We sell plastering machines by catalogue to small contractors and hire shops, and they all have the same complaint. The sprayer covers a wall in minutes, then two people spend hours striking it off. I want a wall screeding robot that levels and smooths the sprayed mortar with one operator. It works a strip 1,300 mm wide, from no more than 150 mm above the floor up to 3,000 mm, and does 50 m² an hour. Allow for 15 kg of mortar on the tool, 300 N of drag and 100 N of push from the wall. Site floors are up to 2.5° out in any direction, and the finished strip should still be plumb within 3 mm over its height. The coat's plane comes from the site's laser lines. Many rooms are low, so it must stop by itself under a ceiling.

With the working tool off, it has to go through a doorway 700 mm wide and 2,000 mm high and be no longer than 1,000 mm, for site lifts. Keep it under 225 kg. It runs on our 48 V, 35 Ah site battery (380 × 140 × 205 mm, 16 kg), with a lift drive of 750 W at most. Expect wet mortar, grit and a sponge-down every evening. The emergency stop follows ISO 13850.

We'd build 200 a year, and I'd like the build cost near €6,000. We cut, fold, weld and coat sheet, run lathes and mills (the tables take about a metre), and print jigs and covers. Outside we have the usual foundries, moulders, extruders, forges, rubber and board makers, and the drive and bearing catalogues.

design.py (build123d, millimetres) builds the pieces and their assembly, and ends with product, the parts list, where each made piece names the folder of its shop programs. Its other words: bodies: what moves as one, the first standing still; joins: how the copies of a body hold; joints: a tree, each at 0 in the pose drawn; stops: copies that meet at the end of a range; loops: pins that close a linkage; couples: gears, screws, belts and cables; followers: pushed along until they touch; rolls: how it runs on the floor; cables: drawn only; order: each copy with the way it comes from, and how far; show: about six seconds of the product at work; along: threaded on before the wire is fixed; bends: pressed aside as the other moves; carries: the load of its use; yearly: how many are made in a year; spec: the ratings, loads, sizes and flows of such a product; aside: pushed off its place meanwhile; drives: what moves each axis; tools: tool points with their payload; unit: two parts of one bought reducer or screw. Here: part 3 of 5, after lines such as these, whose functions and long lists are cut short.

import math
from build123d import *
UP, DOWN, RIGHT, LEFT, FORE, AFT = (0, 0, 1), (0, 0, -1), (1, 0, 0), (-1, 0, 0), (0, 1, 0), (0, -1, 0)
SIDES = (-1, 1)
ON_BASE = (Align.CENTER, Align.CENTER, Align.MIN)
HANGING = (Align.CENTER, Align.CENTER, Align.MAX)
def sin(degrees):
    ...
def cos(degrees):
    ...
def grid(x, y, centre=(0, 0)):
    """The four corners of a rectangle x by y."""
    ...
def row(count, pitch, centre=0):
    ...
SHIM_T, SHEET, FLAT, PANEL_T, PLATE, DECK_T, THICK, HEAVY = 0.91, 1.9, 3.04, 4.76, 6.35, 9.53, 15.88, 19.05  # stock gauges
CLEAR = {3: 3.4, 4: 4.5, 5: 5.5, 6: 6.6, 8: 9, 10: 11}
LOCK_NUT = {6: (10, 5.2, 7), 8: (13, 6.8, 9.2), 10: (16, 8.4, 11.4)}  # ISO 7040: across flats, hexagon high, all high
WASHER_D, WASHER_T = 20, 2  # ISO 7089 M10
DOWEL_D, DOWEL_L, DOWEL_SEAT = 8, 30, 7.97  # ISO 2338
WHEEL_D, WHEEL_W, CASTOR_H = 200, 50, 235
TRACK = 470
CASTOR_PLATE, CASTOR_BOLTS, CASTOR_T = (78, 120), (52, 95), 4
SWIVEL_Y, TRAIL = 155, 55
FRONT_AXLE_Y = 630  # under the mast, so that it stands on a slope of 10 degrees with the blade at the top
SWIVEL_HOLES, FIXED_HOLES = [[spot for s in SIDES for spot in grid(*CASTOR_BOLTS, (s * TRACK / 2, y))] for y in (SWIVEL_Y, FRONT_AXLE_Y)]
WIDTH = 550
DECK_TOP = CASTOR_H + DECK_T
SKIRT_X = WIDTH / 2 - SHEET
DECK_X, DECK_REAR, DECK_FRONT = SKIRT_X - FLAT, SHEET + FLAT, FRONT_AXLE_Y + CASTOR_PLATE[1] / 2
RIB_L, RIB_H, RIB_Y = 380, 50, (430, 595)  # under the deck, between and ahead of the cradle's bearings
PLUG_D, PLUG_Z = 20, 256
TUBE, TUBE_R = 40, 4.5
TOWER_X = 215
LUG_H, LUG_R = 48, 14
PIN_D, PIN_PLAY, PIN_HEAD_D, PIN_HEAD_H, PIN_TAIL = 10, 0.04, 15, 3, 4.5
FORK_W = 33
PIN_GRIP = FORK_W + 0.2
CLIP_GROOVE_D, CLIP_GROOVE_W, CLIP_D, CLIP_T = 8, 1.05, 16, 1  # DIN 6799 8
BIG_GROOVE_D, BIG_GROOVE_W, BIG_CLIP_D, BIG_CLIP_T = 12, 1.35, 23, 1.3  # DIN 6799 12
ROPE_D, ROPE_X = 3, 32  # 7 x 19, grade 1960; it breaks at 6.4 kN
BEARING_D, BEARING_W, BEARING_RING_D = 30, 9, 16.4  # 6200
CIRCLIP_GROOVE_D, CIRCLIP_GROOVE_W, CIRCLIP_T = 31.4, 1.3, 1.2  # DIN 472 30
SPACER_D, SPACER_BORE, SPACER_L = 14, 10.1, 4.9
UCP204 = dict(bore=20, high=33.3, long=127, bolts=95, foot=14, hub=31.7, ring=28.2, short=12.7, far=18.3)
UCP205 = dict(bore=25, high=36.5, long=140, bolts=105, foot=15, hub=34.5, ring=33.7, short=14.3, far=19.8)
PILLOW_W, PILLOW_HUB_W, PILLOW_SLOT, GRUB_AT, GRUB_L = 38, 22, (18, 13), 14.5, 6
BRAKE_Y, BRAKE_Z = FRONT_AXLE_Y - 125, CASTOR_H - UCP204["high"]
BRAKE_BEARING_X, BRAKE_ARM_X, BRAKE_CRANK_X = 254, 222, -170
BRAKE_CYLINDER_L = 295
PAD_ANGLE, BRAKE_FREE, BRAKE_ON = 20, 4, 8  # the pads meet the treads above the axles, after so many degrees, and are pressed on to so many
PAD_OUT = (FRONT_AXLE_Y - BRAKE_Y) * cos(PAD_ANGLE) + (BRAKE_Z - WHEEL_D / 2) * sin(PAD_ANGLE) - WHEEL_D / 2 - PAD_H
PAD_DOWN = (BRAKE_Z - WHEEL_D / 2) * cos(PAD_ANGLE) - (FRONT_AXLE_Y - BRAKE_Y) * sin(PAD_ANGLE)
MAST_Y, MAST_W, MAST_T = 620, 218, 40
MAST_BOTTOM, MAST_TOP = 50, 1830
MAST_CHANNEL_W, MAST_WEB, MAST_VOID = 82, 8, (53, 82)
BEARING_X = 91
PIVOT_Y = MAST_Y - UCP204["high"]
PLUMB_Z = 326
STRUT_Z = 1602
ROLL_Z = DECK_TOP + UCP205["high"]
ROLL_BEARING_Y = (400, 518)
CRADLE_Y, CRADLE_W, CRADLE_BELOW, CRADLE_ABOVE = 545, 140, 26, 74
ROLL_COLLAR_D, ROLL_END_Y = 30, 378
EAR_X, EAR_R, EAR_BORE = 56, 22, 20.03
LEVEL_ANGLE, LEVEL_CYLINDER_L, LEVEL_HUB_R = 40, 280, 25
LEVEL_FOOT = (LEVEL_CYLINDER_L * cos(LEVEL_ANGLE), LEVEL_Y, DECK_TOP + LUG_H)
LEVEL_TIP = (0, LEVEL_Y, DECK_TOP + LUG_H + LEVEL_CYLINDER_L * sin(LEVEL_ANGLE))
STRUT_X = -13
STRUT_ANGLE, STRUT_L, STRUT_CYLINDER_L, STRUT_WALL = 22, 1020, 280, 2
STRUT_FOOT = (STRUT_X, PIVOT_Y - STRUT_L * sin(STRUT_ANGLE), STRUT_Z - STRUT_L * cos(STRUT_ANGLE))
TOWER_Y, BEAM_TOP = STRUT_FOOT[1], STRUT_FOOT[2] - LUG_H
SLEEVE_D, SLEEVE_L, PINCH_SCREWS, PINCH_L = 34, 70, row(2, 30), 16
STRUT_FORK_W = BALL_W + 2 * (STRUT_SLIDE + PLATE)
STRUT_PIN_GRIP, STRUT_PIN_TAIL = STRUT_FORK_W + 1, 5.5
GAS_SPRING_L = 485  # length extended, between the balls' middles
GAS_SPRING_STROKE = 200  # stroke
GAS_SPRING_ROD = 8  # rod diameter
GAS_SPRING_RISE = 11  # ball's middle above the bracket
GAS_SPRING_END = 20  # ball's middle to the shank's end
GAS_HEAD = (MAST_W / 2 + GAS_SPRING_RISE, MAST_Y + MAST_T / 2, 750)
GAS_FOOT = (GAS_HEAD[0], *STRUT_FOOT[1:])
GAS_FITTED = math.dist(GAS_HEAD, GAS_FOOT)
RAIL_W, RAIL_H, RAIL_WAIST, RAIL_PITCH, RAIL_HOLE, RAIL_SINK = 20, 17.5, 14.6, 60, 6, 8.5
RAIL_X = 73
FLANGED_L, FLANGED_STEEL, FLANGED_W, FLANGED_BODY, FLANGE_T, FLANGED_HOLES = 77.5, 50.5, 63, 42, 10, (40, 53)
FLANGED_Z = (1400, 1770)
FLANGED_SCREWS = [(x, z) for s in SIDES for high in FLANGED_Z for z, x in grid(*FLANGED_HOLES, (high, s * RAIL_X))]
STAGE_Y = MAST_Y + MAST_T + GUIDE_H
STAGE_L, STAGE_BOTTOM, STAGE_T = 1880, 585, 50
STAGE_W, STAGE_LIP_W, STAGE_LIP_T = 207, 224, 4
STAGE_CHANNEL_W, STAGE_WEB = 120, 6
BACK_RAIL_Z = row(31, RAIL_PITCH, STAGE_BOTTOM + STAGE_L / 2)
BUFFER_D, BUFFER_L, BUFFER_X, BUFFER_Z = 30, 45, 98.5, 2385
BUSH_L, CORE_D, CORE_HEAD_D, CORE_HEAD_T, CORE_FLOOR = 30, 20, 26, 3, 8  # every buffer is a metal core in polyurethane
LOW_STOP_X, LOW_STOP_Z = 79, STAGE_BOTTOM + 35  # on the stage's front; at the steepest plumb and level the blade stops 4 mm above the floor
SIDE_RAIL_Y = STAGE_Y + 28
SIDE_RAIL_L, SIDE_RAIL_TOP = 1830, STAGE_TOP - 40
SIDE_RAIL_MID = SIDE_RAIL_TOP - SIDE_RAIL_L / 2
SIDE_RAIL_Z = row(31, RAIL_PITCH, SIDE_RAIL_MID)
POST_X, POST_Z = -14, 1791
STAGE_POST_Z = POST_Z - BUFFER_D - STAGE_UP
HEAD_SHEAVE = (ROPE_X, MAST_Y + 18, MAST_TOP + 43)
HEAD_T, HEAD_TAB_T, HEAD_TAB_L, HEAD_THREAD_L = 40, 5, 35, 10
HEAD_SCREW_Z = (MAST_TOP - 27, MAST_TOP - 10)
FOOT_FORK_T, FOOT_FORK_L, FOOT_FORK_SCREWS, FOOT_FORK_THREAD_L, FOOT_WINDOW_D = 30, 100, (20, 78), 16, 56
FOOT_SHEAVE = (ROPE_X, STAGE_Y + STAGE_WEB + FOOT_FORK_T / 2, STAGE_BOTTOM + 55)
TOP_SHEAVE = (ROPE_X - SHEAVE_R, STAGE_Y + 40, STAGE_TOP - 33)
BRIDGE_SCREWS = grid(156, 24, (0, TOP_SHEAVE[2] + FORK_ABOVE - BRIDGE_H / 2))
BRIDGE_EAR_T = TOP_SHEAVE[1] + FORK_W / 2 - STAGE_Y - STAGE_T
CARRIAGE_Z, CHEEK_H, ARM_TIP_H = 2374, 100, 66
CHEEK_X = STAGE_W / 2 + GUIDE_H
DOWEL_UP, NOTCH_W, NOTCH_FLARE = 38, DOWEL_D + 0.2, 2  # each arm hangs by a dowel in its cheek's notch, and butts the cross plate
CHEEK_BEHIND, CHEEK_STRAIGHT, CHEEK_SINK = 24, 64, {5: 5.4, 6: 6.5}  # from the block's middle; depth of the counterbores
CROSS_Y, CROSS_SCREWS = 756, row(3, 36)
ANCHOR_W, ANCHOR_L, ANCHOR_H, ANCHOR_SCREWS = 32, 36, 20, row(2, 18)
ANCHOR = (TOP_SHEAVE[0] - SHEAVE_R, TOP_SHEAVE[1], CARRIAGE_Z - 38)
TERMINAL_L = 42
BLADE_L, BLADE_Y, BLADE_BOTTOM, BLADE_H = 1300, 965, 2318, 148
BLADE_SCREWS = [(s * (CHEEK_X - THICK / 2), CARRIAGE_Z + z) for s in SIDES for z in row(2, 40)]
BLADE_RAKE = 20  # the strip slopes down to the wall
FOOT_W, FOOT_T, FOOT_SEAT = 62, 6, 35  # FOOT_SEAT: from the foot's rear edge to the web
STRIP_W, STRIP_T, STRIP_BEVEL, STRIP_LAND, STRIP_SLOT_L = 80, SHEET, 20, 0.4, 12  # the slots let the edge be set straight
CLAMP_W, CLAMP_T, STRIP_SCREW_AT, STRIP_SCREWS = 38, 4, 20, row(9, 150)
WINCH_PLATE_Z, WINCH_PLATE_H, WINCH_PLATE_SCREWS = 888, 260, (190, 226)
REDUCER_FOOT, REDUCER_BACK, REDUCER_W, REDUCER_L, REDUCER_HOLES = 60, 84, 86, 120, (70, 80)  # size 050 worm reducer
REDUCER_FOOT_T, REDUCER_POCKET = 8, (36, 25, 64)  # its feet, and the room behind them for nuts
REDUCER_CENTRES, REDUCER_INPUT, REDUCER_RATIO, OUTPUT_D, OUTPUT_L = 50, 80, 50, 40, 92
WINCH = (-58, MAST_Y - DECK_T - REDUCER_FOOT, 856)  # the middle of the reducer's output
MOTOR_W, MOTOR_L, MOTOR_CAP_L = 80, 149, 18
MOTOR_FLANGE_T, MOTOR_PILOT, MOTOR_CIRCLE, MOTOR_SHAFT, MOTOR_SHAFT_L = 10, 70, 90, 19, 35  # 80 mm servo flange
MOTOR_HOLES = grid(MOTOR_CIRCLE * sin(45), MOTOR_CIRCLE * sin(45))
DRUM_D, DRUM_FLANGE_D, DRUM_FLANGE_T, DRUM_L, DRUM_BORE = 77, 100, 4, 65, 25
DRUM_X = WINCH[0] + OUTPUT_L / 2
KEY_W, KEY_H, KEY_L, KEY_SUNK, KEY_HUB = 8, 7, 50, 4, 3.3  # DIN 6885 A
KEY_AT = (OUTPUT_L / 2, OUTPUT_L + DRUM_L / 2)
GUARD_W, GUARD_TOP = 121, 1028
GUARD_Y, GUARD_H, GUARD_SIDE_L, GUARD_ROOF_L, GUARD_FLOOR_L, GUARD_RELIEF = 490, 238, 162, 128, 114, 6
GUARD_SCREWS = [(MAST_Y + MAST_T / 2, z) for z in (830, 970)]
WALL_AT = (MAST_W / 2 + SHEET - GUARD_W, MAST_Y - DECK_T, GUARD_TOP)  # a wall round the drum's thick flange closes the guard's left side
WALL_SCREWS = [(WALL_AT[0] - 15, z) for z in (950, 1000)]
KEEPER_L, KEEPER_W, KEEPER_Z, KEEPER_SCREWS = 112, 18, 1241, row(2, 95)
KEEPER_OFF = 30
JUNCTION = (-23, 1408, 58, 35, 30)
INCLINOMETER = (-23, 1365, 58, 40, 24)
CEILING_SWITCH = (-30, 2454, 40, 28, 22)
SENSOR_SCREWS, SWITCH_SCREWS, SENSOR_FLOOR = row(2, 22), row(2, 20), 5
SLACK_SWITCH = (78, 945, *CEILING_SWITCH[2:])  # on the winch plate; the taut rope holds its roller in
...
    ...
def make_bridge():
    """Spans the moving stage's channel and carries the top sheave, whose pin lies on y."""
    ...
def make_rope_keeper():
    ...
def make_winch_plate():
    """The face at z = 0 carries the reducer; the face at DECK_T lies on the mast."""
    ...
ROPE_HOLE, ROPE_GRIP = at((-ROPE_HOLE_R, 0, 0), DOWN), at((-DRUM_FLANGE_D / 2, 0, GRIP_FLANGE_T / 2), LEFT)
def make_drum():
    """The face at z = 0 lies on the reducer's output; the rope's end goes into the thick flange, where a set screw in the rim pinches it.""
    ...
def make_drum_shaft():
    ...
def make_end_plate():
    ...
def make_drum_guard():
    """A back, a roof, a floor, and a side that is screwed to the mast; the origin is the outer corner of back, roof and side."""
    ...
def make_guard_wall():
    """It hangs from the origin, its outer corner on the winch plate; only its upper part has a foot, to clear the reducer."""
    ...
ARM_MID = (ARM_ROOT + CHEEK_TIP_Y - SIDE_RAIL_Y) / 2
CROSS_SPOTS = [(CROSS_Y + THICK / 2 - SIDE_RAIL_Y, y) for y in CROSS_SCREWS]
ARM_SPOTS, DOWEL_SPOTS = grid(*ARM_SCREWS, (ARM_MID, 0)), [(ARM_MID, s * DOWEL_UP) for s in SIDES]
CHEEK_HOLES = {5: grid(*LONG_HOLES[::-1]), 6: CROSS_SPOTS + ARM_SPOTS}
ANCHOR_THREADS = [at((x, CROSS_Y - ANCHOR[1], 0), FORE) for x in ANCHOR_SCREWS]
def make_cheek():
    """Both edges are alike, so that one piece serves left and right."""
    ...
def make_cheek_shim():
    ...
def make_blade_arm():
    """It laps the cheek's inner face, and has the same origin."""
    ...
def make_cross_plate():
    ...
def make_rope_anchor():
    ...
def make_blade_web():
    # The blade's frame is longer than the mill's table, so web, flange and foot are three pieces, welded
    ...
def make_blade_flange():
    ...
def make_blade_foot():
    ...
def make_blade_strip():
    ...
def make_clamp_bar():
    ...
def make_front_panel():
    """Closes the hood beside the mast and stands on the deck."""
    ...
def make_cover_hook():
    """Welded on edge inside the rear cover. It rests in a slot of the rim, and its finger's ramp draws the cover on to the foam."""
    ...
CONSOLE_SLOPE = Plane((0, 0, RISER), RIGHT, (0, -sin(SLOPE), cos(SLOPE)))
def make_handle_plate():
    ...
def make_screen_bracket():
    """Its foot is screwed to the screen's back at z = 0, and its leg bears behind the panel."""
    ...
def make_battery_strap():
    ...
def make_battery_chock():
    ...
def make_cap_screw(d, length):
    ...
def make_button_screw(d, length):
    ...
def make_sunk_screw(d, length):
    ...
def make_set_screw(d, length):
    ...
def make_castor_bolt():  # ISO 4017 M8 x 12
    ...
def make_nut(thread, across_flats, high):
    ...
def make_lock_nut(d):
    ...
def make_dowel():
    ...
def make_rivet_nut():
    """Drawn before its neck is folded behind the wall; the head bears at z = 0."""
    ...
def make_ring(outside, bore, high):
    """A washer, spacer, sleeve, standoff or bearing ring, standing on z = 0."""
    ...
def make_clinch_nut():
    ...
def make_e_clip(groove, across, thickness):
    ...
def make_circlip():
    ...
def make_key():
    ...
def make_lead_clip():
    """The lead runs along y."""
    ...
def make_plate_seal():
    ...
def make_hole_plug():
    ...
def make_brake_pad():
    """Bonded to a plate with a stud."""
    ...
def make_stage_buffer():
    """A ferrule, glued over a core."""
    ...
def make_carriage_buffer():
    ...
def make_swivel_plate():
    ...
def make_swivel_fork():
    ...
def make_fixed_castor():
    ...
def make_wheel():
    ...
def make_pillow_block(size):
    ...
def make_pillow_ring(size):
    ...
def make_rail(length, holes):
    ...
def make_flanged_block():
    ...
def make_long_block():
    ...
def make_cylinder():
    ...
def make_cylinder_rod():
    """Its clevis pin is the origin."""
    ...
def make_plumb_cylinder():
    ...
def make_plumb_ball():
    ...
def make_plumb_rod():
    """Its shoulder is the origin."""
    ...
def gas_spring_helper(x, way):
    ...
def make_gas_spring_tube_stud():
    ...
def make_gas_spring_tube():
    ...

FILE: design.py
def make_gas_spring_rod():
    with BuildPart() as rod:
        with Locations(Location((GAS_SPRING_L - GAS_SPRING_END, 0, GAS_SPRING_RISE), (0, 90, 0))):
            Cylinder(GAS_SPRING_ROD / 2, GAS_SPRING_L - 2 * GAS_SPRING_END - 8 - GAS_SPRING_STROKE, align=(Align.CENTER, Align.CENTER, Align.MAX))  # its inner end stops short of the tube's end when pushed in
        add(gas_spring_helper(GAS_SPRING_L, -1))
    return rod.part


# ================================================================ bought: reducer and motor; the output lies on x at the origin, the worm stands at -y
WORM_D, WORM_WHEEL_D, WORM_WHEEL_W, WORM_BELOW, INPUT_D = 23, 76, 20, 44, 30
ROTOR_D, ROTOR_L, MOTOR_KEY = 44, 70, 6


def make_reducer():
    with BuildPart() as case:
        with Locations((0, REDUCER_FOOT, 0)):
            Box(REDUCER_W, REDUCER_FOOT + REDUCER_BACK, REDUCER_L, align=(Align.CENTER, Align.MAX, Align.CENTER))
        fillet(case.edges().filter_by(Axis.X), 8)
        with Locations(*[(x, -REDUCER_BACK, 0) for x in row(5, 12)]):  # cooling ribs
            Box(7, 12, REDUCER_L, mode=Mode.SUBTRACT)
        with Locations(*[(x, REDUCER_FOOT - REDUCER_FOOT_T, z) for x, z in grid(REDUCER_W, REDUCER_L)]):
            Box(*REDUCER_POCKET, align=(Align.CENTER, Align.MAX, Align.CENTER), mode=Mode.SUBTRACT)
        with Locations(at((0, 0, 0), RIGHT)):
            Cylinder(42, OUTPUT_L - 2)
        with Locations((0, -REDUCER_CENTRES, REDUCER_INPUT)):
            Cylinder(27, REDUCER_INPUT / 2, align=HANGING)
            Box(MOTOR_W, MOTOR_W, 14, align=HANGING)
            Hole(MOTOR_PILOT / 2, 4)
            Hole(INPUT_D / 2 + 0.04, MOTOR_SHAFT_L + 8)
            Hole(WORM_D / 2 + 0.04, REDUCER_INPUT + WORM_BELOW)
            with Locations(*MOTOR_HOLES):
                Hole(6 / 2, 14)
        with Locations(at((0, 0, 0), RIGHT)):
            Hole(OUTPUT_D / 2 + 0.04, OUTPUT_L)
            Cylinder(WORM_WHEEL_D / 2 + 1.5, WORM_WHEEL_W + 0.2, mode=Mode.SUBTRACT)
        with Locations(*[at((x, REDUCER_FOOT, z), FORE) for x, z in grid(*REDUCER_HOLES)]):
            Hole(8.5 / 2, REDUCER_FOOT_T)
    return case.part


def make_reducer_output():
    """Along z, with its keyway at +x."""
    with BuildPart() as output:
        Cylinder(OUTPUT_D / 2, OUTPUT_L)
        Cylinder(WORM_WHEEL_D / 2, WORM_WHEEL_W)
        Hole(DRUM_BORE / 2)
        Box(DRUM_BORE / 2 + KEY_HUB, KEY_W, OUTPUT_L, align=(Align.MIN, Align.CENTER, Align.CENTER), mode=Mode.SUBTRACT)
    return output.part


def make_reducer_worm():
    """It hangs from the input flange's face, and takes the motor's keyed shaft."""
    with BuildPart() as worm:
        with Locations((0, 0, -5)):
            Cylinder(WORM_D / 2, REDUCER_INPUT + WORM_BELOW - 5, align=HANGING)
            Cylinder(INPUT_D / 2, MOTOR_SHAFT_L + 3, align=HANGING)
        Hole(MOTOR_SHAFT / 2, MOTOR_SHAFT_L)
        Box(MOTOR_SHAFT / 2 + 2.8, MOTOR_KEY, MOTOR_SHAFT_L, align=(Align.MIN, Align.CENTER, Align.MAX), mode=Mode.SUBTRACT)
    return worm.part


def motor_section():
    with BuildSketch() as section:
        Rectangle(MOTOR_W, MOTOR_W)
        with Locations(*grid(MOTOR_W, MOTOR_W)):
            RectangleRounded(29, 29, 6, mode=Mode.SUBTRACT)
    return section.sketch


def make_motor():
    """Its flange's face is z = 0."""
    with BuildPart() as motor:
        with BuildSketch():
            RectangleRounded(MOTOR_W, MOTOR_W, 4)
            with Locations(*MOTOR_HOLES):
                Circle(CLEAR[6] / 2, mode=Mode.SUBTRACT)
        extrude(amount=MOTOR_FLANGE_T)
        extrude(motor_section(), MOTOR_L)
        Cylinder(MOTOR_PILOT / 2 - 0.02, 3, align=HANGING)
        Hole(MOTOR_SHAFT / 2 + 0.04, MOTOR_L - 10)
        with Locations((0, 0, 20)):
            Cylinder(ROTOR_D / 2 + 0.5, ROTOR_L, align=ON_BASE, mode=Mode.SUBTRACT)
    return motor.part


def make_motor_cap():
    with BuildPart() as cap:
        extrude(motor_section(), MOTOR_CAP_L)
        chamfer(cap.edges().group_by(Axis.Z)[-1], 1.5)
    return cap.part


def make_motor_rotor():
    with BuildPart() as rotor:
        with Locations((0, 0, -MOTOR_SHAFT_L)):
            Cylinder(MOTOR_SHAFT / 2, MOTOR_SHAFT_L + MOTOR_L - 11, align=ON_BASE)
            Box(MOTOR_SHAFT / 2 + 2.5, MOTOR_KEY, 25, align=(Align.MIN, Align.CENTER, Align.MIN))
        with Locations((0, 0, 20)):
            Cylinder(ROTOR_D / 2, ROTOR_L, align=ON_BASE)
    return rotor.part


def make_rope_terminal():
    """Swaged on the rope; its shoulder is z = 0."""
    with BuildPart() as terminal:
        Cylinder(6 / 2, ANCHOR_H + 12, align=HANGING)
        with BuildSketch():
            RegularPolygon(10 / 2, 6, major_radius=False)
        extrude(amount=6)
        Cylinder(3.2, TERMINAL_L, align=ON_BASE)
    return terminal.part


# ================================================================ bought: sensors; each lies on z = 0
def sensor_case(box, screws):
    with BuildPart() as case:
        with BuildSketch():
            RectangleRounded(*box[2:4], 3)
        extrude(amount=box[4])
        chamfer(case.edges().group_by(Axis.Z)[-1], 1)
        with Locations(*[(x, 0, box[4]) for x in screws]):
            CounterBoreHole(CLEAR[4] / 2, 4, box[4] - SENSOR_FLOOR)
    return case.part


def make_junction_box():
    with BuildPart() as box:
        add(sensor_case(JUNCTION, SENSOR_SCREWS))
        with Locations(at((-JUNCTION[2] / 2, 0, PLUG_OFF), LEFT)):  # M12 socket, IEC 61076-2-101
            Cylinder(12 / 2, 8, align=ON_BASE)
    return box.part


def make_sensor_plug():
    with BuildPart() as plug:
        Cylinder(PLUG_BODY_D / 2, 0.65 * PLUG_L, align=ON_BASE)
        with Locations((0, 0, 0.65 * PLUG_L)):
            Cone(PLUG_BODY_D / 2 - 2, 4, 0.35 * PLUG_L, align=ON_BASE)
        with Locations((0, 0, 10)):
            Torus(PLUG_BODY_D / 2, 1.5, mode=Mode.SUBTRACT)
        Hole(12 / 2, 9)
    return plug.part


def make_inclinometer():
    with BuildPart() as sensor:
        add(sensor_case(INCLINOMETER, SENSOR_SCREWS))
    return sensor.part


SPINDLE = at((-CEILING_SWITCH[2] / 2 - LEVER_OFF, 0, CEILING_SWITCH[4] / 2), LEFT, DOWN)


def make_ceiling_switch():
    """A limit switch whose spindle, sprung inside, stands out at -x; the slack switch has the same case."""
    with BuildPart() as switch:
        add(sensor_case(CEILING_SWITCH, SWITCH_SCREWS))
        with Locations(SPINDLE * Pos(0, 0, -LEVER_OFF)):
            Cylinder(LEVER_HUB_D / 2, LEVER_OFF - LEVER_HUB_W / 2 - 0.1, align=ON_BASE)
        with Locations(SPINDLE):
            Hole(SPINDLE_D / 2 + 0.05, LEVER_OFF + 4)
    return switch.part


def lever_hub():
    with BuildPart() as hub:
        Cylinder(LEVER_HUB_D / 2, LEVER_HUB_W)
        Cylinder(SPINDLE_D / 2, LEVER_OFF + 4, align=HANGING)
    return hub.part


def make_ceiling_lever():
    """It turns about z and points along +y; its roller is drawn in one with it"""
    with BuildPart() as arm:
        extrude(lever(LEVER_HUB_D / 2 - 1, LEVER_L, 3), 1.5, both=True)
        add(lever_hub())
        with Locations((0, LEVER_L, 1.5)):
            Cylinder(ROLLER_D / 2, LEVER_HUB_W, align=ON_BASE)
    return arm.part


def make_slack_lever():
    """It turns about z and points along +y; its roller is drawn in one with it"""
    with BuildPart() as arm:
        add(lever_hub())
        with Locations(at((0, 0, 0), FORE)):
            Cylinder(2, FEELER_FROM, align=ON_BASE)
        with Locations(at((0, FEELER_FROM, 0), FORE)):
            Cylinder(FEELER_D / 2, FEELER_L - FEELER_FROM, align=ON_BASE)
    return arm.part


def make_proximity_switch():
    """It senses at its +x end."""
    with BuildPart() as switch:
        Box(PROX_L, PROX_W, PROX_T, align=(Align.MIN, Align.CENTER, Align.MIN))
        fillet(switch.edges().filter_by(Axis.X).group_by(Axis.Z)[-1], 2)
        with Locations(*[(x, 0) for x in PROX_HOLES]):
            Hole(CLEAR[3] / 2)
    return switch.part


def make_cable_saddle():
    with BuildPart() as saddle:
        with BuildSketch(Plane.YZ):
            Rectangle(30, SENSOR_FLOOR, align=(Align.CENTER, Align.MIN))
            RectangleRounded(11, SADDLE_H, 2, align=(Align.CENTER, Align.MIN))
            with Locations((0, PLUG_OFF)):
                Circle(2.2, mode=Mode.SUBTRACT)
        extrude(amount=5, both=True)
        with Locations(*[(0, y) for y in SADDLE_SCREWS]):
            Hole(CLEAR[4] / 2)
    return saddle.part


# ================================================================ bought: the console's fittings; the panel's front is z = 0
def make_push_button():
    with BuildPart() as button:
        Cylinder(11, 2, align=ON_BASE)
        chamfer(button.edges().group_by(Axis.Z)[-1], 0.8)
        with Locations((0, 0, 2)):
            Torus(7.4, 0.4, mode=Mode.SUBTRACT)
        Cylinder(BUTTON_THREAD / 2, 16, align=HANGING)
        Cylinder(BUTTON_THREAD / 2 - 1, 30, align=HANGING)
        with Locations(*[(x, y, -30) for x, y in grid(9.5, 4)]):
            Box(0.5, 2.8, 7, align=HANGING)
    return button.part


def make_stop_body():
    with BuildPart() as body:
        Cylinder(15, 1.5, align=ON_BASE)
        Cylinder(10, 3, align=ON_BASE)
        Cylinder(STOP_THREAD / 2, 12, align=HANGING)
        Cylinder(STOP_THREAD / 2 - 1, 30, align=HANGING)
        Hole(6.05, 6)
    return body.part


def make_stop_head():
    with BuildPart() as head:
        with Locations((0, 0, 7)):
            Cylinder(11.5, 7, align=ON_BASE)
        fillet(head.edges().group_by(Axis.Z)[-1], 4)
        with Locations((0, 0, -2)):
            Cylinder(6, 9, align=ON_BASE)
    return head.part


def make_data_port():
    with BuildPart() as port:
        Cylinder(10, 7, align=ON_BASE)
        fillet(port.edges().group_by(Axis.Z)[-1], 2)
        Cylinder(PORT_THREAD / 2, 14, align=HANGING)
    return port.part


def make_gauge():
    with BuildPart() as gauge:
        with BuildSketch():
            RectangleRounded(*GAUGE_FACE, 4)
        extrude(amount=3)
        Box(GAUGE_CUT[0] - 0.2, GAUGE_CUT[1] - 0.2, 16, align=HANGING)
        with Locations(*[(s * (GAUGE_CUT[0] / 2 - 2.1), 0, -13) for s in SIDES]):  # a spring leg with a barb at each end
            Box(2, GAUGE_CUT[1], 13, align=ON_BASE, mode=Mode.SUBTRACT)
        with BuildSketch(Plane.XZ):
            Polygon((GAUGE_CUT[0] / 2 - 0.1, -9), (GAUGE_CUT[0] / 2 + 0.5, -SHEET), (GAUGE_CUT[0] / 2 - 0.1, -SHEET), align=None)
            mirror(about=Plane.YZ)
        extrude(amount=6, both=True)
        with Locations((0, 0, 3)):
            Box(*GAUGE_WINDOW, BEZEL_LIP, align=HANGING, mode=Mode.SUBTRACT)
        with Locations((0, 0, 3 - BEZEL_LIP)):
            add(make_glass(GAUGE_WINDOW), mode=Mode.SUBTRACT)
    return gauge.part

def make_glass(window, thickness=PANE_T):
    with BuildPart() as glass:
        Box(window[0] + 2 * PANE_LAP, window[1] + 2 * PANE_LAP, thickness, align=HANGING)
    return glass.part


def make_screen_gasket():
    with BuildPart() as gasket:
        add(make_glass(SCREEN_GLASS, GASKET_T))
        Box(*SCREEN_GLASS, GASKET_T, align=HANGING, mode=Mode.SUBTRACT)
    return gasket.part


def make_screen():
    with BuildPart() as screen:
        with BuildSketch():
            RectangleRounded(*SCREEN_BEZEL, 4)
        extrude(amount=BEZEL_T)
        chamfer(screen.edges().group_by(Axis.Z)[-1], 1.5)
        Box(SCREEN_CUT[0] - 1, SCREEN_CUT[1] - 1, SCREEN_DEEP, align=HANGING)
        with Locations((0, 0, BEZEL_T)):
            Box(*SCREEN_GLASS, BEZEL_LIP, align=HANGING, mode=Mode.SUBTRACT)
        with Locations((0, 0, BEZEL_T - BEZEL_LIP)):
            add(make_glass(SCREEN_GLASS, PANE_T + GASKET_ROOM), mode=Mode.SUBTRACT)
        with Locations(*[(x, y, -SCREEN_DEEP) for x, y in grid(*SCREEN_SCREWS)]):
            Hole(4 / 2, 8)
    return screen.part


def make_window_frame():
    with BuildPart() as frame:
        with BuildSketch():
            RectangleRounded(*FRAME, 6)
            RectangleRounded(*SCREEN_CUT, 0.5, mode=Mode.SUBTRACT)
        extrude(amount=FRAME_H)
        with BuildSketch(Plane.XY.offset(FRAME_FLOOR)):
            RectangleRounded(FRAME[0] - 2 * FRAME_WALL, FRAME[1] - 2 * FRAME_WALL, 4)
        extrude(amount=FRAME_H, mode=Mode.SUBTRACT)
        for x in LID_HINGES:  # a ledge that the open lid rests on, two knuckles and a pin
            with Locations((x, FRAME[1] / 2, 0)):
                Box(24, 11, FRAME_H - LID_T, align=(Align.CENTER, Align.MIN, Align.MIN))
            with Locations(at((x, LID_AXIS, FRAME_H), RIGHT)):
                Cylinder(1.2, 24)
                with Locations((0, 0, -9), (0, 0, 9)):
                    Cylinder(3.5, 6)
    return frame.part


def make_window_lid():
    with BuildPart() as lid:
        with BuildSketch(Plane.XY.offset(FRAME_H)):
            RectangleRounded(*FRAME, 6)
            with Locations(*[(x, FRAME[1] / 2) for x in LID_HINGES]):
                Rectangle(11.6, LID_AXIS - FRAME[1] / 2, align=(Align.CENTER, Align.MIN))
            with Locations(*[(x, -FRAME[1] / 2) for x in LID_CATCHES]):
                RectangleRounded(18, 8, 2)
        extrude(amount=LID_T)
        with Locations(*[at((x, LID_AXIS, FRAME_H), RIGHT) for x in LID_HINGES]):
            Cylinder(LID_T, 11.6)
            Hole(1.3, 6)
    return lid.part


def make_handle_shank():
    """Its screw stands at the origin; the grip runs off along +y."""
    root, knee = Vector(0, 5, 12), Vector(0, HANDLE_LEAN, HANDLE_OFF)
    with BuildPart() as shank:
        with Locations(at(root, tuple((knee - root).normalized()))):
            Cone(HANDLE_FOOT_D / 2 - 1, HANDLE_D / 2 - 1, (knee - root).length, align=ON_BASE)
        with Locations(knee):
            Sphere(HANDLE_D / 2 - 0.5, rotation=(90, 0, 0))
        with Locations(at(knee, FORE)):
            Cylinder(HANDLE_D / 2 - 2, 25, align=ON_BASE)
        Cylinder(HANDLE_FOOT_D / 2, 22, align=ON_BASE)
        with Locations((0, 0, HANDLE_SEAT)):
            Cylinder(5.3, 2 * HANDLE_OFF, align=ON_BASE, mode=Mode.SUBTRACT)
        Hole(CLEAR[6] / 2, HANDLE_SEAT)
    return shank.part


def make_handle_grip():
    length = HANDLE_SCREWS[1] - HANDLE_SCREWS[0] - 2 * HANDLE_LEAN - 14
    with BuildPart() as grip:
        Cylinder(HANDLE_D / 2, length)
        Hole(HANDLE_D / 2 - 2)
    return grip.part


def make_key_switch():
    with BuildPart() as switch:
        Cylinder(6.5, 3, align=ON_BASE)
        chamfer(switch.edges().group_by(Axis.Z)[-1], 1)
        Cylinder(LOCK_THREAD / 2, 12, align=HANGING)
        Cylinder(LOCK_THREAD / 2 - 1, 24, align=HANGING)
        with Locations((0, 0, 3)):
            Box(1.6, 5, 14, align=HANGING, mode=Mode.SUBTRACT)
    return switch.part


def make_keys():
    """One key in the switch, and two spares that hang from it on a ring."""
    with BuildPart() as keys:
        with BuildSketch(Plane.YZ):
            Rectangle(5, 22)
            with Locations((0, 14)):
                Circle(8)
        extrude(amount=0.8, both=True)
        with Locations((0, -12, 14)):
            Torus(8, 0.7)
        for s in SIDES:
            with BuildSketch(Plane.XY.offset(14 + 0.5 * s)):
                with Locations(Location((0, -22), 20 * s)):
                    Circle(9 + 0.5 * s)
                    RectangleRounded(6, 30, 2, align=(Align.CENTER, Align.MAX))
            extrude(amount=0.8, both=True)
    return keys.part


def make_charging_socket():
    """With its angled hood and cap; -y is down."""
    lean = at((0, -4, 14), (0, -sin(45), cos(45)))
    with BuildPart() as socket:
        with Locations((0, -7)):
            Cylinder(CHARGE_FLANGE_D / 2, 8, align=ON_BASE)
        fillet(socket.edges().group_by(Axis.Z)[-1], 3)
        with Locations(lean):
            Sphere(18.5)
            Cylinder(18, 24, align=ON_BASE)
            Cylinder(12, 46, align=ON_BASE)
        split(bisect_by=Plane.XY)
        Cylinder(CHARGE_THREAD / 2, 18, align=HANGING)
    return socket.part


# ================================================================ bought: battery and controls
def make_battery():
    with BuildPart() as battery:
        Box(*BATTERY, align=ON_BASE)
        fillet(battery.edges().filter_by(Axis.Z), 6)
        with Locations(*[(x, -40, BATTERY[2]) for x in (-150, -110)]):  # covered terminals
            Box(24, 24, 12, align=ON_BASE)
    return battery.part


def make_gland(thread):
    bore, across, _ = GLAND_SIZES[thread]
    with BuildPart() as gland:
        add(make_nut(bore, across, 5))
        Cylinder(thread / 2, GLAND_THREAD_L, align=HANGING)
        Cylinder(across / 2 - 0.5, thread + 7, align=ON_BASE)
        fillet(gland.edges().group_by(Axis.Z)[-1], 4)
        Hole(bore / 2 + 0.1)
    return gland.part


def make_module(name):
    """A cased unit with two ears, and its terminals along the lower edge."""
    _, _, width, height, depth, fins = MODULES[name]
    with BuildPart() as module:
        with BuildSketch():
            RectangleRounded(width + 2 * MODULE_EAR, min(height, 40) - 2, 2)
            with Locations(*[(x, 0) for x in row(2, width + MODULE_EAR)]):
                Circle(CLEAR[4] / 2, mode=Mode.SUBTRACT)
        extrude(amount=MODULE_EAR_T)
        Box(width, height, depth, align=ON_BASE)
        if fins:
            with Locations(*[(x, 0, depth) for x in row(fins, width / (fins + 1))]):
                Box(4, height, depth / 2, mode=Mode.SUBTRACT)
        with Locations((0, -height / 2, 8)):
            Box(0.8 * width, 8, 12, align=(Align.CENTER, Align.MAX, Align.MIN))
    return module.part


def make_harness_socket():
    with BuildPart() as socket:
        add(make_module("Harness socket"))
        with Locations((0, 0, MODULES["Harness socket"][4])):
            Cylinder(HARNESS_THREAD / 2, HARNESS_THREAD_L, align=ON_BASE)
    return socket.part


def make_harness_plug():
    """Its coupling ring's mouth is z = 0."""
    with BuildPart() as plug:
        Cylinder(HARNESS_RING_D / 2, HARNESS_THREAD_L + 6, align=ON_BASE)
        Cylinder(HARNESS_PLUG_D / 2, HARNESS_PLUG_L, align=ON_BASE)
        Hole(HARNESS_THREAD / 2, HARNESS_THREAD_L + 1)
    return plug.part


# ================================================================ places
CASTORS = [at((s * TRACK / 2, y, CASTOR_H)) for y in (SWIVEL_Y, FRONT_AXLE_Y) for s in SIDES]
AXLES = [(s * TRACK / 2, y, WHEEL_D / 2) for y in (SWIVEL_Y - TRAIL, FRONT_AXLE_Y) for s in SIDES]
BRAKE_FOOT = (BRAKE_CRANK_X, BRAKE_Y - BRAKE_CYLINDER_L, DECK_TOP + LUG_H)
BRAKE_TIP = (BRAKE_CRANK_X, BRAKE_Y, DECK_TOP + LUG_H)
BRAKE_ARMS = [at((s * BRAKE_ARM_X, BRAKE_Y, BRAKE_Z), RIGHT, (0, cos(PAD_ANGLE + BRAKE_FREE), -sin(PAD_ANGLE + BRAKE_FREE))) for s in SIDES]
LEVEL_WAY, STRUT_WAY = (-cos(LEVEL_ANGLE), 0, sin(LEVEL_ANGLE)), (0, sin(STRUT_ANGLE), cos(STRUT_ANGLE))
BRAKE_CYLINDER = at(BRAKE_FOOT, FORE, DOWN)
LEVEL_CYLINDER = at(LEVEL_FOOT, LEVEL_WAY, (-sin(LEVEL_ANGLE), 0, -cos(LEVEL_ANGLE)))
STRUT = at(STRUT_FOOT, STRUT_WAY, (0, -cos(STRUT_ANGLE), sin(STRUT_ANGLE)))
SLEEVE = at((STRUT_X, PIVOT_Y, STRUT_Z), RIGHT, STRUT_WAY)
LUGS = [at(BRAKE_FOOT, RIGHT), at(LEVEL_FOOT, AFT)]
STRUT_PIN = at(STRUT_FOOT, RIGHT, DOWN)
GAS_WAY = tuple((Vector(GAS_HEAD) - GAS_FOOT).normalized())
GAS_PLACE = at(GAS_HEAD, RIGHT, [-v for v in GAS_WAY]) * Pos(0, 0, -GAS_SPRING_RISE)
PILLOWS = [at((s * BRAKE_BEARING_X, BRAKE_Y, CASTOR_H), DOWN, (0, -s, 0)) for s in SIDES] + [at((s * BEARING_X, MAST_Y, z), AFT, (0, 0, s)) for z in (PLUMB_Z, STRUT_Z) for s in SIDES]
ROLL_PILLOWS = [at((0, y, DECK_TOP)) for y in ROLL_BEARING_Y]
ALL_PILLOWS = [(place, UCP204) for place in PILLOWS] + [(place, UCP205) for place in ROLL_PILLOWS]
PILLOW_BOLTS = [place * Pos(x, 0, size["foot"]) for place, size in ALL_PILLOWS for x in row(2, size["bolts"])]
PILLOW_NUTS = [place * at((x, 0, -DECK_T), DOWN) for place, size in ALL_PILLOWS[:2] + ALL_PILLOWS[6:] for x in row(2, size["bolts"])]
SHEAVES = [at(HEAD_SHEAVE, LEFT, UP), at(FOOT_SHEAVE, RIGHT, UP), at(TOP_SHEAVE, FORE, UP)]
CAPS = [at(HEAD_SHEAVE, FORE, LEFT), at(TOP_SHEAVE, RIGHT, FORE)]
PINS = [at(BRAKE_FOOT, RIGHT, DOWN), at(BRAKE_TIP, RIGHT, DOWN), at(LEVEL_FOOT, AFT, DOWN), at(LEVEL_TIP, AFT, DOWN), *[place * Rot(0, 0, 180) for place in SHEAVES]]
BACK_RAILS = [at((s * RAIL_X, STAGE_Y, STAGE_BOTTOM + STAGE_L / 2), AFT, UP) for s in SIDES]
SIDE_RAILS = [at((s * STAGE_W / 2, SIDE_RAIL_Y, SIDE_RAIL_MID), (s, 0, 0), UP) for s in SIDES]
CARRIAGE_STOPS = [at((s * LOW_STOP_X, STAGE_Y + STAGE_T, LOW_STOP_Z), FORE) for s in SIDES] + [Location(TOP_SHEAVE) * mouth for mouth in BRIDGE_STOP_THREADS]
STAGE_STOPS = [at((s * BUFFER_X, STAGE_Y, BUFFER_Z), AFT) for s in SIDES]
POSTS = [at((POST_X, MAST_Y + MAST_WEB, POST_Z), FORE), at((POST_X, STAGE_Y, STAGE_POST_Z), AFT)]
CHEEKS = [at((s * CHEEK_X, SIDE_RAIL_Y, CARRIAGE_Z), (s, 0, 0)) for s in SIDES]
FOOT = at((0, BLADE_Y, BLADE_BOTTOM), (0, sin(BLADE_RAKE), cos(BLADE_RAKE))) * Pos(0, -FOOT_SEAT, -FOOT_T)
OUTPUT = at(WINCH, RIGHT, UP)
DRUM_SHAFT = OUTPUT * Pos(0, 0, (1 - OUTPUT_L) / 2)
END_PLATES = [at((DRUM_X - OUTPUT_L, *WINCH[1:]), LEFT), at((DRUM_X + DRUM_L, *WINCH[1:]), RIGHT)]
MOTOR_AT = (WINCH[0], WINCH[1] - REDUCER_CENTRES, WINCH[2] + REDUCER_INPUT)
PROXIMITY = [at(STAGE_SWITCH, LEFT), at(HOME_SWITCH, RIGHT)]
CEILING = at((CEILING_SWITCH[0], STAGE_Y, CEILING_SWITCH[1]), AFT)
SLACK = at((SLACK_SWITCH[0], MAST_Y - DECK_T, SLACK_SWITCH[1]), AFT, DOWN)
CEILING_LEVER, SLACK_LEVER = at((CEILING * SPINDLE).position, LEFT, (0, -cos(LEVER_LEAN), -sin(LEVER_LEAN))), at((SLACK * SPINDLE).position, UP, FORE)
CONSOLE = at((0, CONSOLE_Y, HOOD_TOP))
HATCH_AT = CONSOLE * at((0, CONSOLE_DEPTH, HATCH_Z), FORE)
CHARGE = at((-WIDTH / 2, CHARGE_Y, CHARGE_Z), LEFT, AFT)
LOCK = at((LOCK_X, CONSOLE_Y, HOOD_TOP + LOCK_Z), AFT)
BOARD_POSTS = [at((x, PANEL_Y + PANEL_T, z), AFT) for x, z in grid(*BOARD_HOLES, BOARD_AT)]
HARNESS = at((MODULES["Harness socket"][0], PANEL_Y - MODULES["Harness socket"][4], MODULES["Harness socket"][1]), AFT)
BEHIND = Pos(0, 0, -SHEET) * Rot(180, 0, 0)  # from the front of a sheet to its back


def on_slope(spot, off=0):
    return CONSOLE * CONSOLE_SLOPE.location * Pos(*spot, off)


def on_mast(x, z, off=0):
    return at((x, MAST_Y - off, z), AFT)


def on_stage(x, z, off=0):
    return at((x, STAGE_Y - off, z), AFT)


def on_panel(x, z, off=0):
    return at((x, PANEL_Y - off, z), AFT)


def gland_seat(x):
    return at((x, PANEL_Y + PANEL_T, GLAND_Z), FORE)


def module(name):
    return on_panel(*MODULES[name][:2]) * make_module(name)


if __name__ == "__main__":
    side_skirt, tower_leg, gusset, lug, pin, e_clip = make_side_skirt(), make_tower_leg(), make_gusset(), make_lug(), make_pin(), make_e_clip(CLIP_GROOVE_D, CLIP_D, CLIP_T)
    swivel_plate, swivel_fork, fixed_castor, wheel, castor_bolt = make_swivel_plate(), make_swivel_fork(), make_fixed_castor(), make_wheel(), make_castor_bolt()
    pillow, pillow_ring, roll_pillow, roll_ring = make_pillow_block(UCP204), make_pillow_ring(UCP204), make_pillow_block(UCP205), make_pillow_ring(UCP205)
    cylinder, rod, cross_shaft, brake_arm, ear = make_cylinder(), make_cylinder_rod(), make_cross_shaft(), make_brake_arm(), make_cradle_ear()
    back_rail, side_rail = make_rail(STAGE_L, len(BACK_RAIL_Z)), make_rail(SIDE_RAIL_L, len(SIDE_RAIL_Z))
    flanged_block, long_block, cheek, sheave, spacer = make_flanged_block(), make_long_block(), make_cheek(), make_sheave(), make_sheave_spacer()
    pad, buffer, buffer_core, sheave_cap, limit_switch = make_brake_pad(), make_stage_buffer(), make_stage_buffer_core(), make_sheave_cap(), make_ceiling_switch()
    rib, nut_plate, dowel, ball_stud = make_deck_rib(), make_castor_nut_plate(), make_dowel(), make_gas_spring_tube_stud()
    outer_ring, inner_ring = make_ring(BEARING_D, BEARING_RING_D + 0.1, BEARING_W), make_ring(BEARING_RING_D, PIN_D, BEARING_W)
    washer, home_spacer, standoff, keeper_spacer = make_ring(WASHER_D, 10.5, WASHER_T), make_ring(6, 3.2, HOME_OFF), make_ring(STANDOFF_D, 3, STANDOFF_L), make_ring(8, 5.3, KEEPER_OFF)
    front_panel, hook, shank, grip, button, port = make_front_panel(), make_cover_hook(), make_handle_shank(), make_handle_grip(), make_push_button(), make_data_port()
    circlip, key, end_plate, lead_clip, proximity, bracket = make_circlip(), make_key(), make_end_plate(), make_lead_clip(), make_proximity_switch(), make_screen_bracket()
    cap = {size: make_cap_screw(*size) for size in ((3, 6), (3, 20), (3, 30), (4, 8), (4, 12), (5, 16), (5, 20), (5, 45), (6, 10), (6, 12), (6, 16), (6, 20), (6, 25), (6, 30), (8, 20), (8, 25), (10, 30), (10, 40))}
    dome = {size: make_button_screw(*size) for size in ((5, 8), (5, 10), (6, 20), (8, 20))}
    sunk = {size: make_sunk_screw(*size) for size in ((5, 12), (8, 30))}
    grub, ear_screw = make_set_screw(6, GRUB_L), make_set_screw(6, 12)
    chock, gland, clinch, rivet_nut, strut_lug, big_clip = make_battery_chock(), make_gland(GLAND_THREAD), make_clinch_nut(), make_rivet_nut(), make_strut_lug(), make_e_clip(BIG_GROOVE_D, BIG_CLIP_D, BIG_CLIP_T)
    post, core, shim, arm, handle_plate = make_stop_post(), make_buffer_core(), make_cheek_shim(), make_blade_arm(), make_handle_plate()
    hood_tab, bush, lock_nut = make_hood_tab(), make_carriage_buffer(), {d: make_lock_nut(d) for d in LOCK_NUT}

    assembly = Compound(children=[
        Location((0, 0, CASTOR_H)) * make_deck(),  # Deck-1
        *[at((0, y + PLATE / 2, CASTOR_H), AFT) * rib for y in RIB_Y],  # Deck rib
        at((0, DECK_REAR, CASTOR_H), AFT) * make_rear_skirt(),  # Rear skirt-1
        *[at((x, 0, CASTOR_H), RIGHT) * side_skirt for x in (-SKIRT_X, DECK_X)],  # Side skirt
        *[Location((s * TOWER_X, TOWER_Y, DECK_TOP)) * tower_leg for s in SIDES],  # Tower leg
        at((0, TOWER_Y, BEAM_TOP - TUBE / 2), RIGHT, UP) * Rot(0, 0, 90) * make_tower_beam(),  # Tower beam-1
        *[at((s * TOWER_X - PLATE / 2, TOWER_Y + TUBE / 2, DECK_TOP), RIGHT) * gusset for s in SIDES],  # Gusset
        *[at((s * HOOD_TAB_X, TOWER_Y, DECK_TOP + TOWER_H), UP, (s, 0, 0)) * hood_tab for s in SIDES],  # Hood tab
        *[place * Pos(0, 0, -PLATE / 2) * lug for place in LUGS],  # Lug
        *[at(STRUT_FOOT, LEFT, AFT) * Pos(0, 0, -z - PLATE / 2) * strut_lug for z in row(2, STRUT_FORK_W - PLATE)],  # Strut lug
        at(GAS_FOOT, RIGHT) * Pos(0, 0, -GAS_SPRING_RISE - PLATE) * make_spring_lug(),  # Spring lug-1
        *[at((x, DECK_REAR, SCREW_Z), FORE) * clinch for x in COVER_SCREWS],  # Rear skirt nut
        *[at((s * DECK_X, y, SCREW_Z), (-s, 0, 0)) * clinch for s in SIDES for y in SIDE_SCREWS],  # Side skirt nut
        *[at((x, TOWER_Y - TUBE / 2, z), AFT) * rivet_nut for x, z in PANEL_SCREWS],  # Rivet nut
        at((0, SHEET, PLUG_Z), AFT) * make_hole_plug(),  # Hole plug-1

        *[place * swivel_plate for place in CASTORS[:2]],  # Swivel castor plate
        *[place * swivel_fork for place in CASTORS[:2]],  # Swivel castor fork
        *[at(axle, RIGHT) * wheel for axle in AXLES[:2]],  # Swivel castor wheel
        *[place * fixed_castor for place in CASTORS[2:]],  # Fixed castor bracket
        *[at(axle, RIGHT) * wheel for axle in AXLES[2:]],  # Fixed castor wheel
        *[at((x, y, CASTOR_H - CASTOR_T), DOWN) * castor_bolt for x, y in SWIVEL_HOLES],  # Castor bolt
        *[place * Pos(0, y, -CASTOR_T - PLATE) * nut_plate for place in CASTORS[2:] for y in row(2, CASTOR_BOLTS[1])],  # Castor nut plate
        *[Location((x, y, DECK_TOP)) * cap[8, 25] for x, y in FIXED_HOLES],  # Castor screw

        *[place * pillow for place in PILLOWS],  # Pillow block
        *[place * pillow_ring for place in PILLOWS],  # Pillow block ring
        *[place * roll_pillow for place in ROLL_PILLOWS],  # Cradle bearing
        *[place * roll_ring for place in ROLL_PILLOWS],  # Cradle bearing ring
        *[place * Pos(0, -GRUB_AT, size["high"] + size["bore"] / 2 + GRUB_L) * grub for place, size in ALL_PILLOWS],  # Grub screw
        *[place * washer for place in PILLOW_BOLTS],  # Bearing washer
        *[place * Pos(0, 0, WASHER_T) * cap[10, 40] for place in PILLOW_BOLTS[:4] + PILLOW_BOLTS[12:]],  # Deck bearing screw
        *[place * lock_nut[10] for place in PILLOW_NUTS],  # Deck bearing nut
        *[place * Pos(0, 0, WASHER_T) * cap[10, 30] for place in PILLOW_BOLTS[4:12]],  # Mast bearing screw
        *[place * Pos(0, 0, FORK_W / 2) * pin for place in PINS],  # Pin
        *[place * Pos(0, 0, FORK_W / 2 - PIN_GRIP - (CLIP_GROOVE_W + CLIP_T) / 2) * e_clip for place in PINS],  # E-clip

        at((0, BRAKE_Y, BRAKE_Z), RIGHT) * make_brake_shaft(),  # Brake shaft-1
        *[place * Pos(0, 0, -HEAVY / 2) * brake_arm for place in BRAKE_ARMS],  # Brake arm
        *[place * at((PAD_OUT, -PAD_DOWN, 0), RIGHT) * pad for place in BRAKE_ARMS],  # Brake pad
        at((BRAKE_CRANK_X - PLATE / 2, BRAKE_Y, BRAKE_Z), RIGHT) * make_brake_crank(),  # Brake crank-1
        *[place * cylinder for place in (BRAKE_CYLINDER, LEVEL_CYLINDER)],  # Cylinder
        *[place * Pos(0, 0, length) * rod for place, length in ((BRAKE_CYLINDER, BRAKE_CYLINDER_L), (LEVEL_CYLINDER, LEVEL_CYLINDER_L))],  # Cylinder rod

        at((0, ROLL_END_Y, ROLL_Z), FORE) * make_roll_shaft(),  # Roll shaft-1
        at((0, CRADLE_Y + THICK, ROLL_Z), AFT) * make_cradle_plate(),  # Cradle plate-1
        *[at((s * EAR_X - THICK / 2, PIVOT_Y, PLUMB_Z), RIGHT) * ear for s in SIDES],  # Cradle ear
        at((0, CRADLE_Y, ROLL_Z), AFT) * make_level_arm(),  # Level arm-1
        *[Location((s * EAR_X, PIVOT_Y, PLUMB_Z + EAR_R)) * ear_screw for s in SIDES],  # Ear set screw
        *[at((0, PIVOT_Y, z), RIGHT) * cross_shaft for z in (PLUMB_Z, STRUT_Z)],  # Cross shaft

        STRUT * make_plumb_cylinder(),  # Plumb cylinder-1
        at(STRUT_FOOT, RIGHT) * make_plumb_ball(),  # Plumb cylinder ball-1
        STRUT * Pos(0, 0, STRUT_CYLINDER_L) * make_plumb_rod(),  # Plumb cylinder rod-1
        STRUT * Pos(0, 0, STRUT_CYLINDER_L) * make_strut_foot(),  # Strut foot-1
        STRUT * Pos(0, 0, STRUT_CYLINDER_L + THICK) * make_strut_tube(),  # Strut tube-1
        SLEEVE * make_strut_sleeve(),  # Strut sleeve-1
        *[SLEEVE * at((UCP204["bore"] / 2 + PINCH_L, 0, z), RIGHT) * cap[5, PINCH_L] for z in PINCH_SCREWS],  # Pinch screw
        STRUT_PIN * make_strut_pin(),  # Strut pin-1
        *[STRUT_PIN * Pos(0, 0, z - BIG_CLIP_T / 2) * big_clip for z in row(2, STRUT_PIN_GRIP + BIG_GROOVE_W)],  # Strut pin clip
        GAS_PLACE * make_gas_spring_tube(),  # Gas spring tube-1
        GAS_PLACE * Pos(GAS_FITTED - GAS_SPRING_L, 0) * make_gas_spring_rod(),  # Gas spring rod-1
        *[GAS_PLACE * Pos(x, 0) * ball_stud for x in (GAS_FITTED, 0)],  # Gas spring stud

        Location((0, MAST_Y, MAST_BOTTOM)) * make_fixed_stage(),  # Fixed stage-1
        *[at((s * RAIL_X, STAGE_Y, z), AFT, UP) * flanged_block for s in SIDES for z in FLANGED_Z],  # Stage block
        *[at((x, MAST_Y + MAST_T + FLANGE_T, z), FORE) * cap[5, 20] for x, z in FLANGED_SCREWS],  # Stage block screw
        *[place * post for place in POSTS],  # Stop post
        *[place * buffer for place in POSTS],  # Stop post buffer
        *[place * dome[8, 20] for place in (on_mast(POST_X, POST_Z), at((POST_X, STAGE_Y + STAGE_WEB, STAGE_POST_Z), FORE))],  # Stop post screw
        at(HEAD_SHEAVE, FORE, LEFT) * make_head_bracket(),  # Head bracket-1
        *[on_mast(ROPE_X, z, HEAD_TAB_T) * sunk[5, 12] for z in HEAD_SCREW_Z],  # Head bracket screw
        *[on_mast(x, KEEPER_Z) * keeper_spacer for x in KEEPER_SCREWS],  # Keeper spacer
        on_mast(0, KEEPER_Z, KEEPER_OFF) * make_rope_keeper(),  # Rope keeper-1
        *[on_mast(x, KEEPER_Z, KEEPER_OFF + FLAT) * cap[5, 45] for x in KEEPER_SCREWS],  # Keeper screw

        *[place * sheave for place in SHEAVES],  # Sheave
        *[place * Pos(0, 0, -BEARING_W / 2) * outer_ring for place in SHEAVES],  # Sheave bearing outer ring
        *[place * Pos(0, 0, -BEARING_W / 2) * inner_ring for place in SHEAVES],  # Sheave bearing inner ring
        *[place * Pos(0, 0, BEARING_W / 2 + (CIRCLIP_GROOVE_W - CIRCLIP_T) / 2) * circlip for place in SHEAVES],  # Sheave circlip
        *[place * Pos(0, 0, z) * spacer for place in SHEAVES for z in (-BEARING_W / 2 - SPACER_L, BEARING_W / 2)],  # Sheave spacer
        *[place * sheave_cap for place in CAPS],  # Sheave cap
        *[place * mouth * Pos(0, 0, SHEET) * cap[4, 8] for place in CAPS for mouth in HEAD_CAP_THREADS],  # Sheave cap screw

        at((0, MAST_Y - DECK_T, WINCH_PLATE_Z), FORE) * make_winch_plate(),  # Winch plate-1
        *[on_mast(x, z, DECK_T) * cap[8, 25] for x, z in grid(*WINCH_PLATE_SCREWS, (0, WINCH_PLATE_Z))],  # Winch plate screw
        Location(WINCH) * make_reducer(),  # Reducer-1
        OUTPUT * make_reducer_output(),  # Reducer output-1
        Location(MOTOR_AT) * make_reducer_worm(),  # Reducer worm-1
        *[at((x, MAST_Y, z), FORE) * sunk[8, 30] for x, z in grid(*REDUCER_HOLES, WINCH[::2])],  # Reducer screw
        *[on_mast(x, z, DECK_T + REDUCER_FOOT_T) * lock_nut[8] for x, z in grid(*REDUCER_HOLES, WINCH[::2])],  # Reducer nut
        Location(MOTOR_AT) * make_motor(),  # Servo motor-1
        Location(MOTOR_AT) * Pos(0, 0, MOTOR_L) * make_motor_cap(),  # Servo encoder cap-1
        Location(MOTOR_AT) * make_motor_rotor(),  # Servo rotor-1
        *[Location(MOTOR_AT) * Pos(x, y, MOTOR_FLANGE_T) * cap[6, 20] for x, y in MOTOR_HOLES],  # Motor screw
        DRUM_SHAFT * make_drum_shaft(),  # Drum shaft-1
        *[DRUM_SHAFT * at((DRUM_BORE / 2 - KEY_SUNK, 0, z), RIGHT, UP) * key for z in KEY_AT],  # Drum key
        OUTPUT * Pos(0, 0, OUTPUT_L / 2) * make_drum(),  # Drum-1

        OUTPUT * Pos(0, 0, OUTPUT_L / 2) * ROPE_GRIP * make_set_screw(5, 8),  # Rope set screw-1
        *[place * end_plate for place in END_PLATES],  # End plate
        *[place * Pos(0, 0, PLATE) * cap[8, 20] for place in END_PLATES],  # End plate screw
        Location((MAST_W / 2 + SHEET, GUARD_Y, GUARD_TOP)) * make_drum_guard(),  # Drum guard-1
        *[at((MAST_W / 2 + SHEET, y, z), RIGHT) * dome[5, 8] for y, z in GUARD_SCREWS],  # Guard screw
        Location(WALL_AT) * make_guard_wall(),  # Guard wall-1
        *[on_mast(x, z, DECK_T + SHEET) * dome[5, 10] for x, z in WALL_SCREWS],  # Guard wall screw
        SLACK * limit_switch,  # Slack switch-1
        SLACK_LEVER * make_slack_lever(),  # Slack switch lever-1
        *[SLACK * Pos(x, 0, SENSOR_FLOOR) * cap[4, 12] for x in SWITCH_SCREWS],  # Slack switch screw

        Location((0, STAGE_Y, STAGE_BOTTOM)) * make_moving_stage(),  # Moving stage-1
        *[place * back_rail for place in BACK_RAILS],  # Back rail
        *[place * side_rail for place in SIDE_RAILS],  # Side rail
        *[place * Pos(x, 0, RAIL_H - RAIL_SINK) * cap[5, 16] for place in BACK_RAILS for x in row(len(BACK_RAIL_Z), RAIL_PITCH)],  # Back rail screw
        *[place * Pos(x, 0, RAIL_H - RAIL_SINK) * cap[5, 16] for place in SIDE_RAILS for x in row(len(SIDE_RAIL_Z), RAIL_PITCH)],  # Side rail screw
        *[place * buffer for place in STAGE_STOPS],  # Stage buffer
        *[place * buffer_core for place in STAGE_STOPS],  # Stage buffer core
        *[place * Pos(0, 0, CORE_FLOOR) * cap[6, 20] for place in STAGE_STOPS],  # Stage buffer screw
        *[place * bush for place in CARRIAGE_STOPS],  # Carriage buffer
        *[place * core for place in CARRIAGE_STOPS],  # Buffer core
        *[place * Pos(0, 0, CORE_FLOOR) * cap[6, 16] for place in CARRIAGE_STOPS],  # Buffer screw
        on_stage(*FLAG, STAGE_WEB) * cap[6, 12],  # Flag screw-1
        on_stage(*FLAG) * make_nut(6, *LOCK_NUT[6][:2]),  # Flag nut-1
        at(FOOT_SHEAVE, AFT) * make_foot_fork(),  # Foot fork-1
        *[on_stage(x, z) * cap[5, 16] for x, z in grid(*FOOT_FORK_SCREWS, FOOT_SHEAVE[::2])],  # Foot fork screw
        Location(TOP_SHEAVE) * make_bridge(),  # Bridge-1
        *[at((x, STAGE_Y + STAGE_T + BRIDGE_EAR_T, z), FORE) * cap[5, 16] for x, z in BRIDGE_SCREWS],  # Bridge screw

        *[at((s * STAGE_W / 2, SIDE_RAIL_Y, CARRIAGE_Z), (s, 0, 0), UP) * long_block for s in SIDES],  # Carriage block
        *[place * cheek for place in CHEEKS],  # Cheek
        *[place * Pos(x, y, THICK - CHEEK_SINK[5]) * cap[5, 16] for place in CHEEKS for x, y in CHEEK_HOLES[5]],  # Carriage block screw
        at((0, CROSS_Y + THICK, CARRIAGE_Z), AFT) * make_cross_plate(),  # Cross plate-1
        *[place * Pos(x, y, THICK - CHEEK_SINK[6]) * cap[6, 25] for place in CHEEKS for x, y in CROSS_SPOTS],  # Cross plate screw
        *[place * Pos(0, 0, -SHIM_T) * shim for place in CHEEKS],  # Cheek shim
        *[place * Pos(0, 0, -THICK) * arm for place in CHEEKS],  # Blade arm
        *[at((s * (CHEEK_X - DOWEL_L / 2), SIDE_RAIL_Y + ARM_MID, CARRIAGE_Z + DOWEL_UP), (s, 0, 0)) * dowel for s in SIDES],  # Blade arm dowel
        *[place * Pos(x, y, THICK - CHEEK_SINK[6]) * cap[6, 25] for place in CHEEKS for x, y in ARM_SPOTS],  # Blade arm screw
        Location(ANCHOR) * make_rope_anchor(),  # Rope anchor-1
        *[Location(ANCHOR) * place * Pos(0, 0, THICK) * cap[6, 30] for place in ANCHOR_THREADS],  # Anchor screw
        Location(ANCHOR) * Pos(0, 0, ANCHOR_H / 2) * make_rope_terminal(),  # Rope terminal-1
        at(ANCHOR, DOWN) * Pos(0, 0, ANCHOR_H / 2) * lock_nut[6],  # Terminal nut-1
        at((0, BLADE_Y + PLATE, BLADE_BOTTOM), AFT) * make_blade_web(),  # Blade web-1
        Location((0, BLADE_Y, BLADE_BOTTOM + BLADE_H)) * make_blade_flange(),  # Blade flange-1
        FOOT * make_blade_foot(),  # Blade foot-1
        FOOT * Pos(0, 0, -STRIP_T) * make_blade_strip(),  # Blade strip-1
        FOOT * Pos(0, 0, -STRIP_T - CLAMP_T) * make_clamp_bar(),  # Clamp bar-1
        *[FOOT * at((x, STRIP_SCREW_AT, -STRIP_T - CLAMP_T), DOWN) * dome[6, 20] for x in STRIP_SCREWS],  # Strip screw
        *[at((x, BLADE_Y + PLATE, z), FORE) * cap[8, 25] for x, z in BLADE_SCREWS],  # Blade screw

        on_mast(*JUNCTION[:2]) * make_junction_box(),  # Junction box-1
        at((JUNCTION[0] - JUNCTION[2] / 2, MAST_Y - PLUG_OFF, JUNCTION[1]), LEFT) * make_sensor_plug(),  # Sensor plug-1
        on_mast(*INCLINOMETER[:2]) * make_inclinometer(),  # Inclinometer-1
        on_mast(SADDLE_X, JUNCTION[1]) * make_cable_saddle(),  # Cable saddle-1
        *[on_mast(box[0] + x, box[1], SENSOR_FLOOR) * cap[4, 12] for box in (JUNCTION, INCLINOMETER) for x in SENSOR_SCREWS],  # Sensor screw
        *[on_mast(SADDLE_X, JUNCTION[1] + z, SENSOR_FLOOR) * cap[4, 12] for z in SADDLE_SCREWS],  # Saddle screw
        CEILING * limit_switch,  # Ceiling switch-1
        CEILING_LEVER * make_ceiling_lever(),  # Ceiling switch lever-1
        *[CEILING * Pos(x, 0, SENSOR_FLOOR) * cap[4, 12] for x in SWITCH_SCREWS],  # Ceiling switch screw
        *[place * proximity for place in PROXIMITY],  # Proximity switch
        *[PROXIMITY[0] * Pos(x, 0, PROX_T) * cap[3, 20] for x in PROX_HOLES],  # Proximity switch screw
        *[PROXIMITY[1] * Pos(x, 0, -HOME_OFF) * home_spacer for x in PROX_HOLES],  # Home switch spacer
        *[PROXIMITY[1] * Pos(x, 0, PROX_T) * cap[3, 30] for x in PROX_HOLES],  # Home switch screw
        *[at((FLAG[0], MAST_Y + MAST_WEB, z), FORE) * lead_clip for z in LEAD_CLIP_Z],  # Lead clip

        Location((0, BATTERY_Y, DECK_TOP)) * make_battery(),  # Battery-1
        Location((0, STRAP_Y, DECK_TOP)) * make_battery_strap(),  # Battery strap-1
        *[Location((x, y, DECK_TOP + SHEET)) * cap[6, 10] for x, y in DECK_THREADS[6]],  # Strap screw
        *[at((x, y + PLATE / 2, DECK_TOP), AFT) * chock for x, y in grid(2 * CHOCK_X, BATTERY[1] + 2 * CHOCK_PLAY + PLATE, (0, BATTERY_Y))],  # Battery chock
        on_panel(0, DECK_TOP) * make_plate_seal(),  # Mounting plate seal-1
        *[gland_seat(x) * gland for x in SMALL_GLAND_X],  # Cable gland
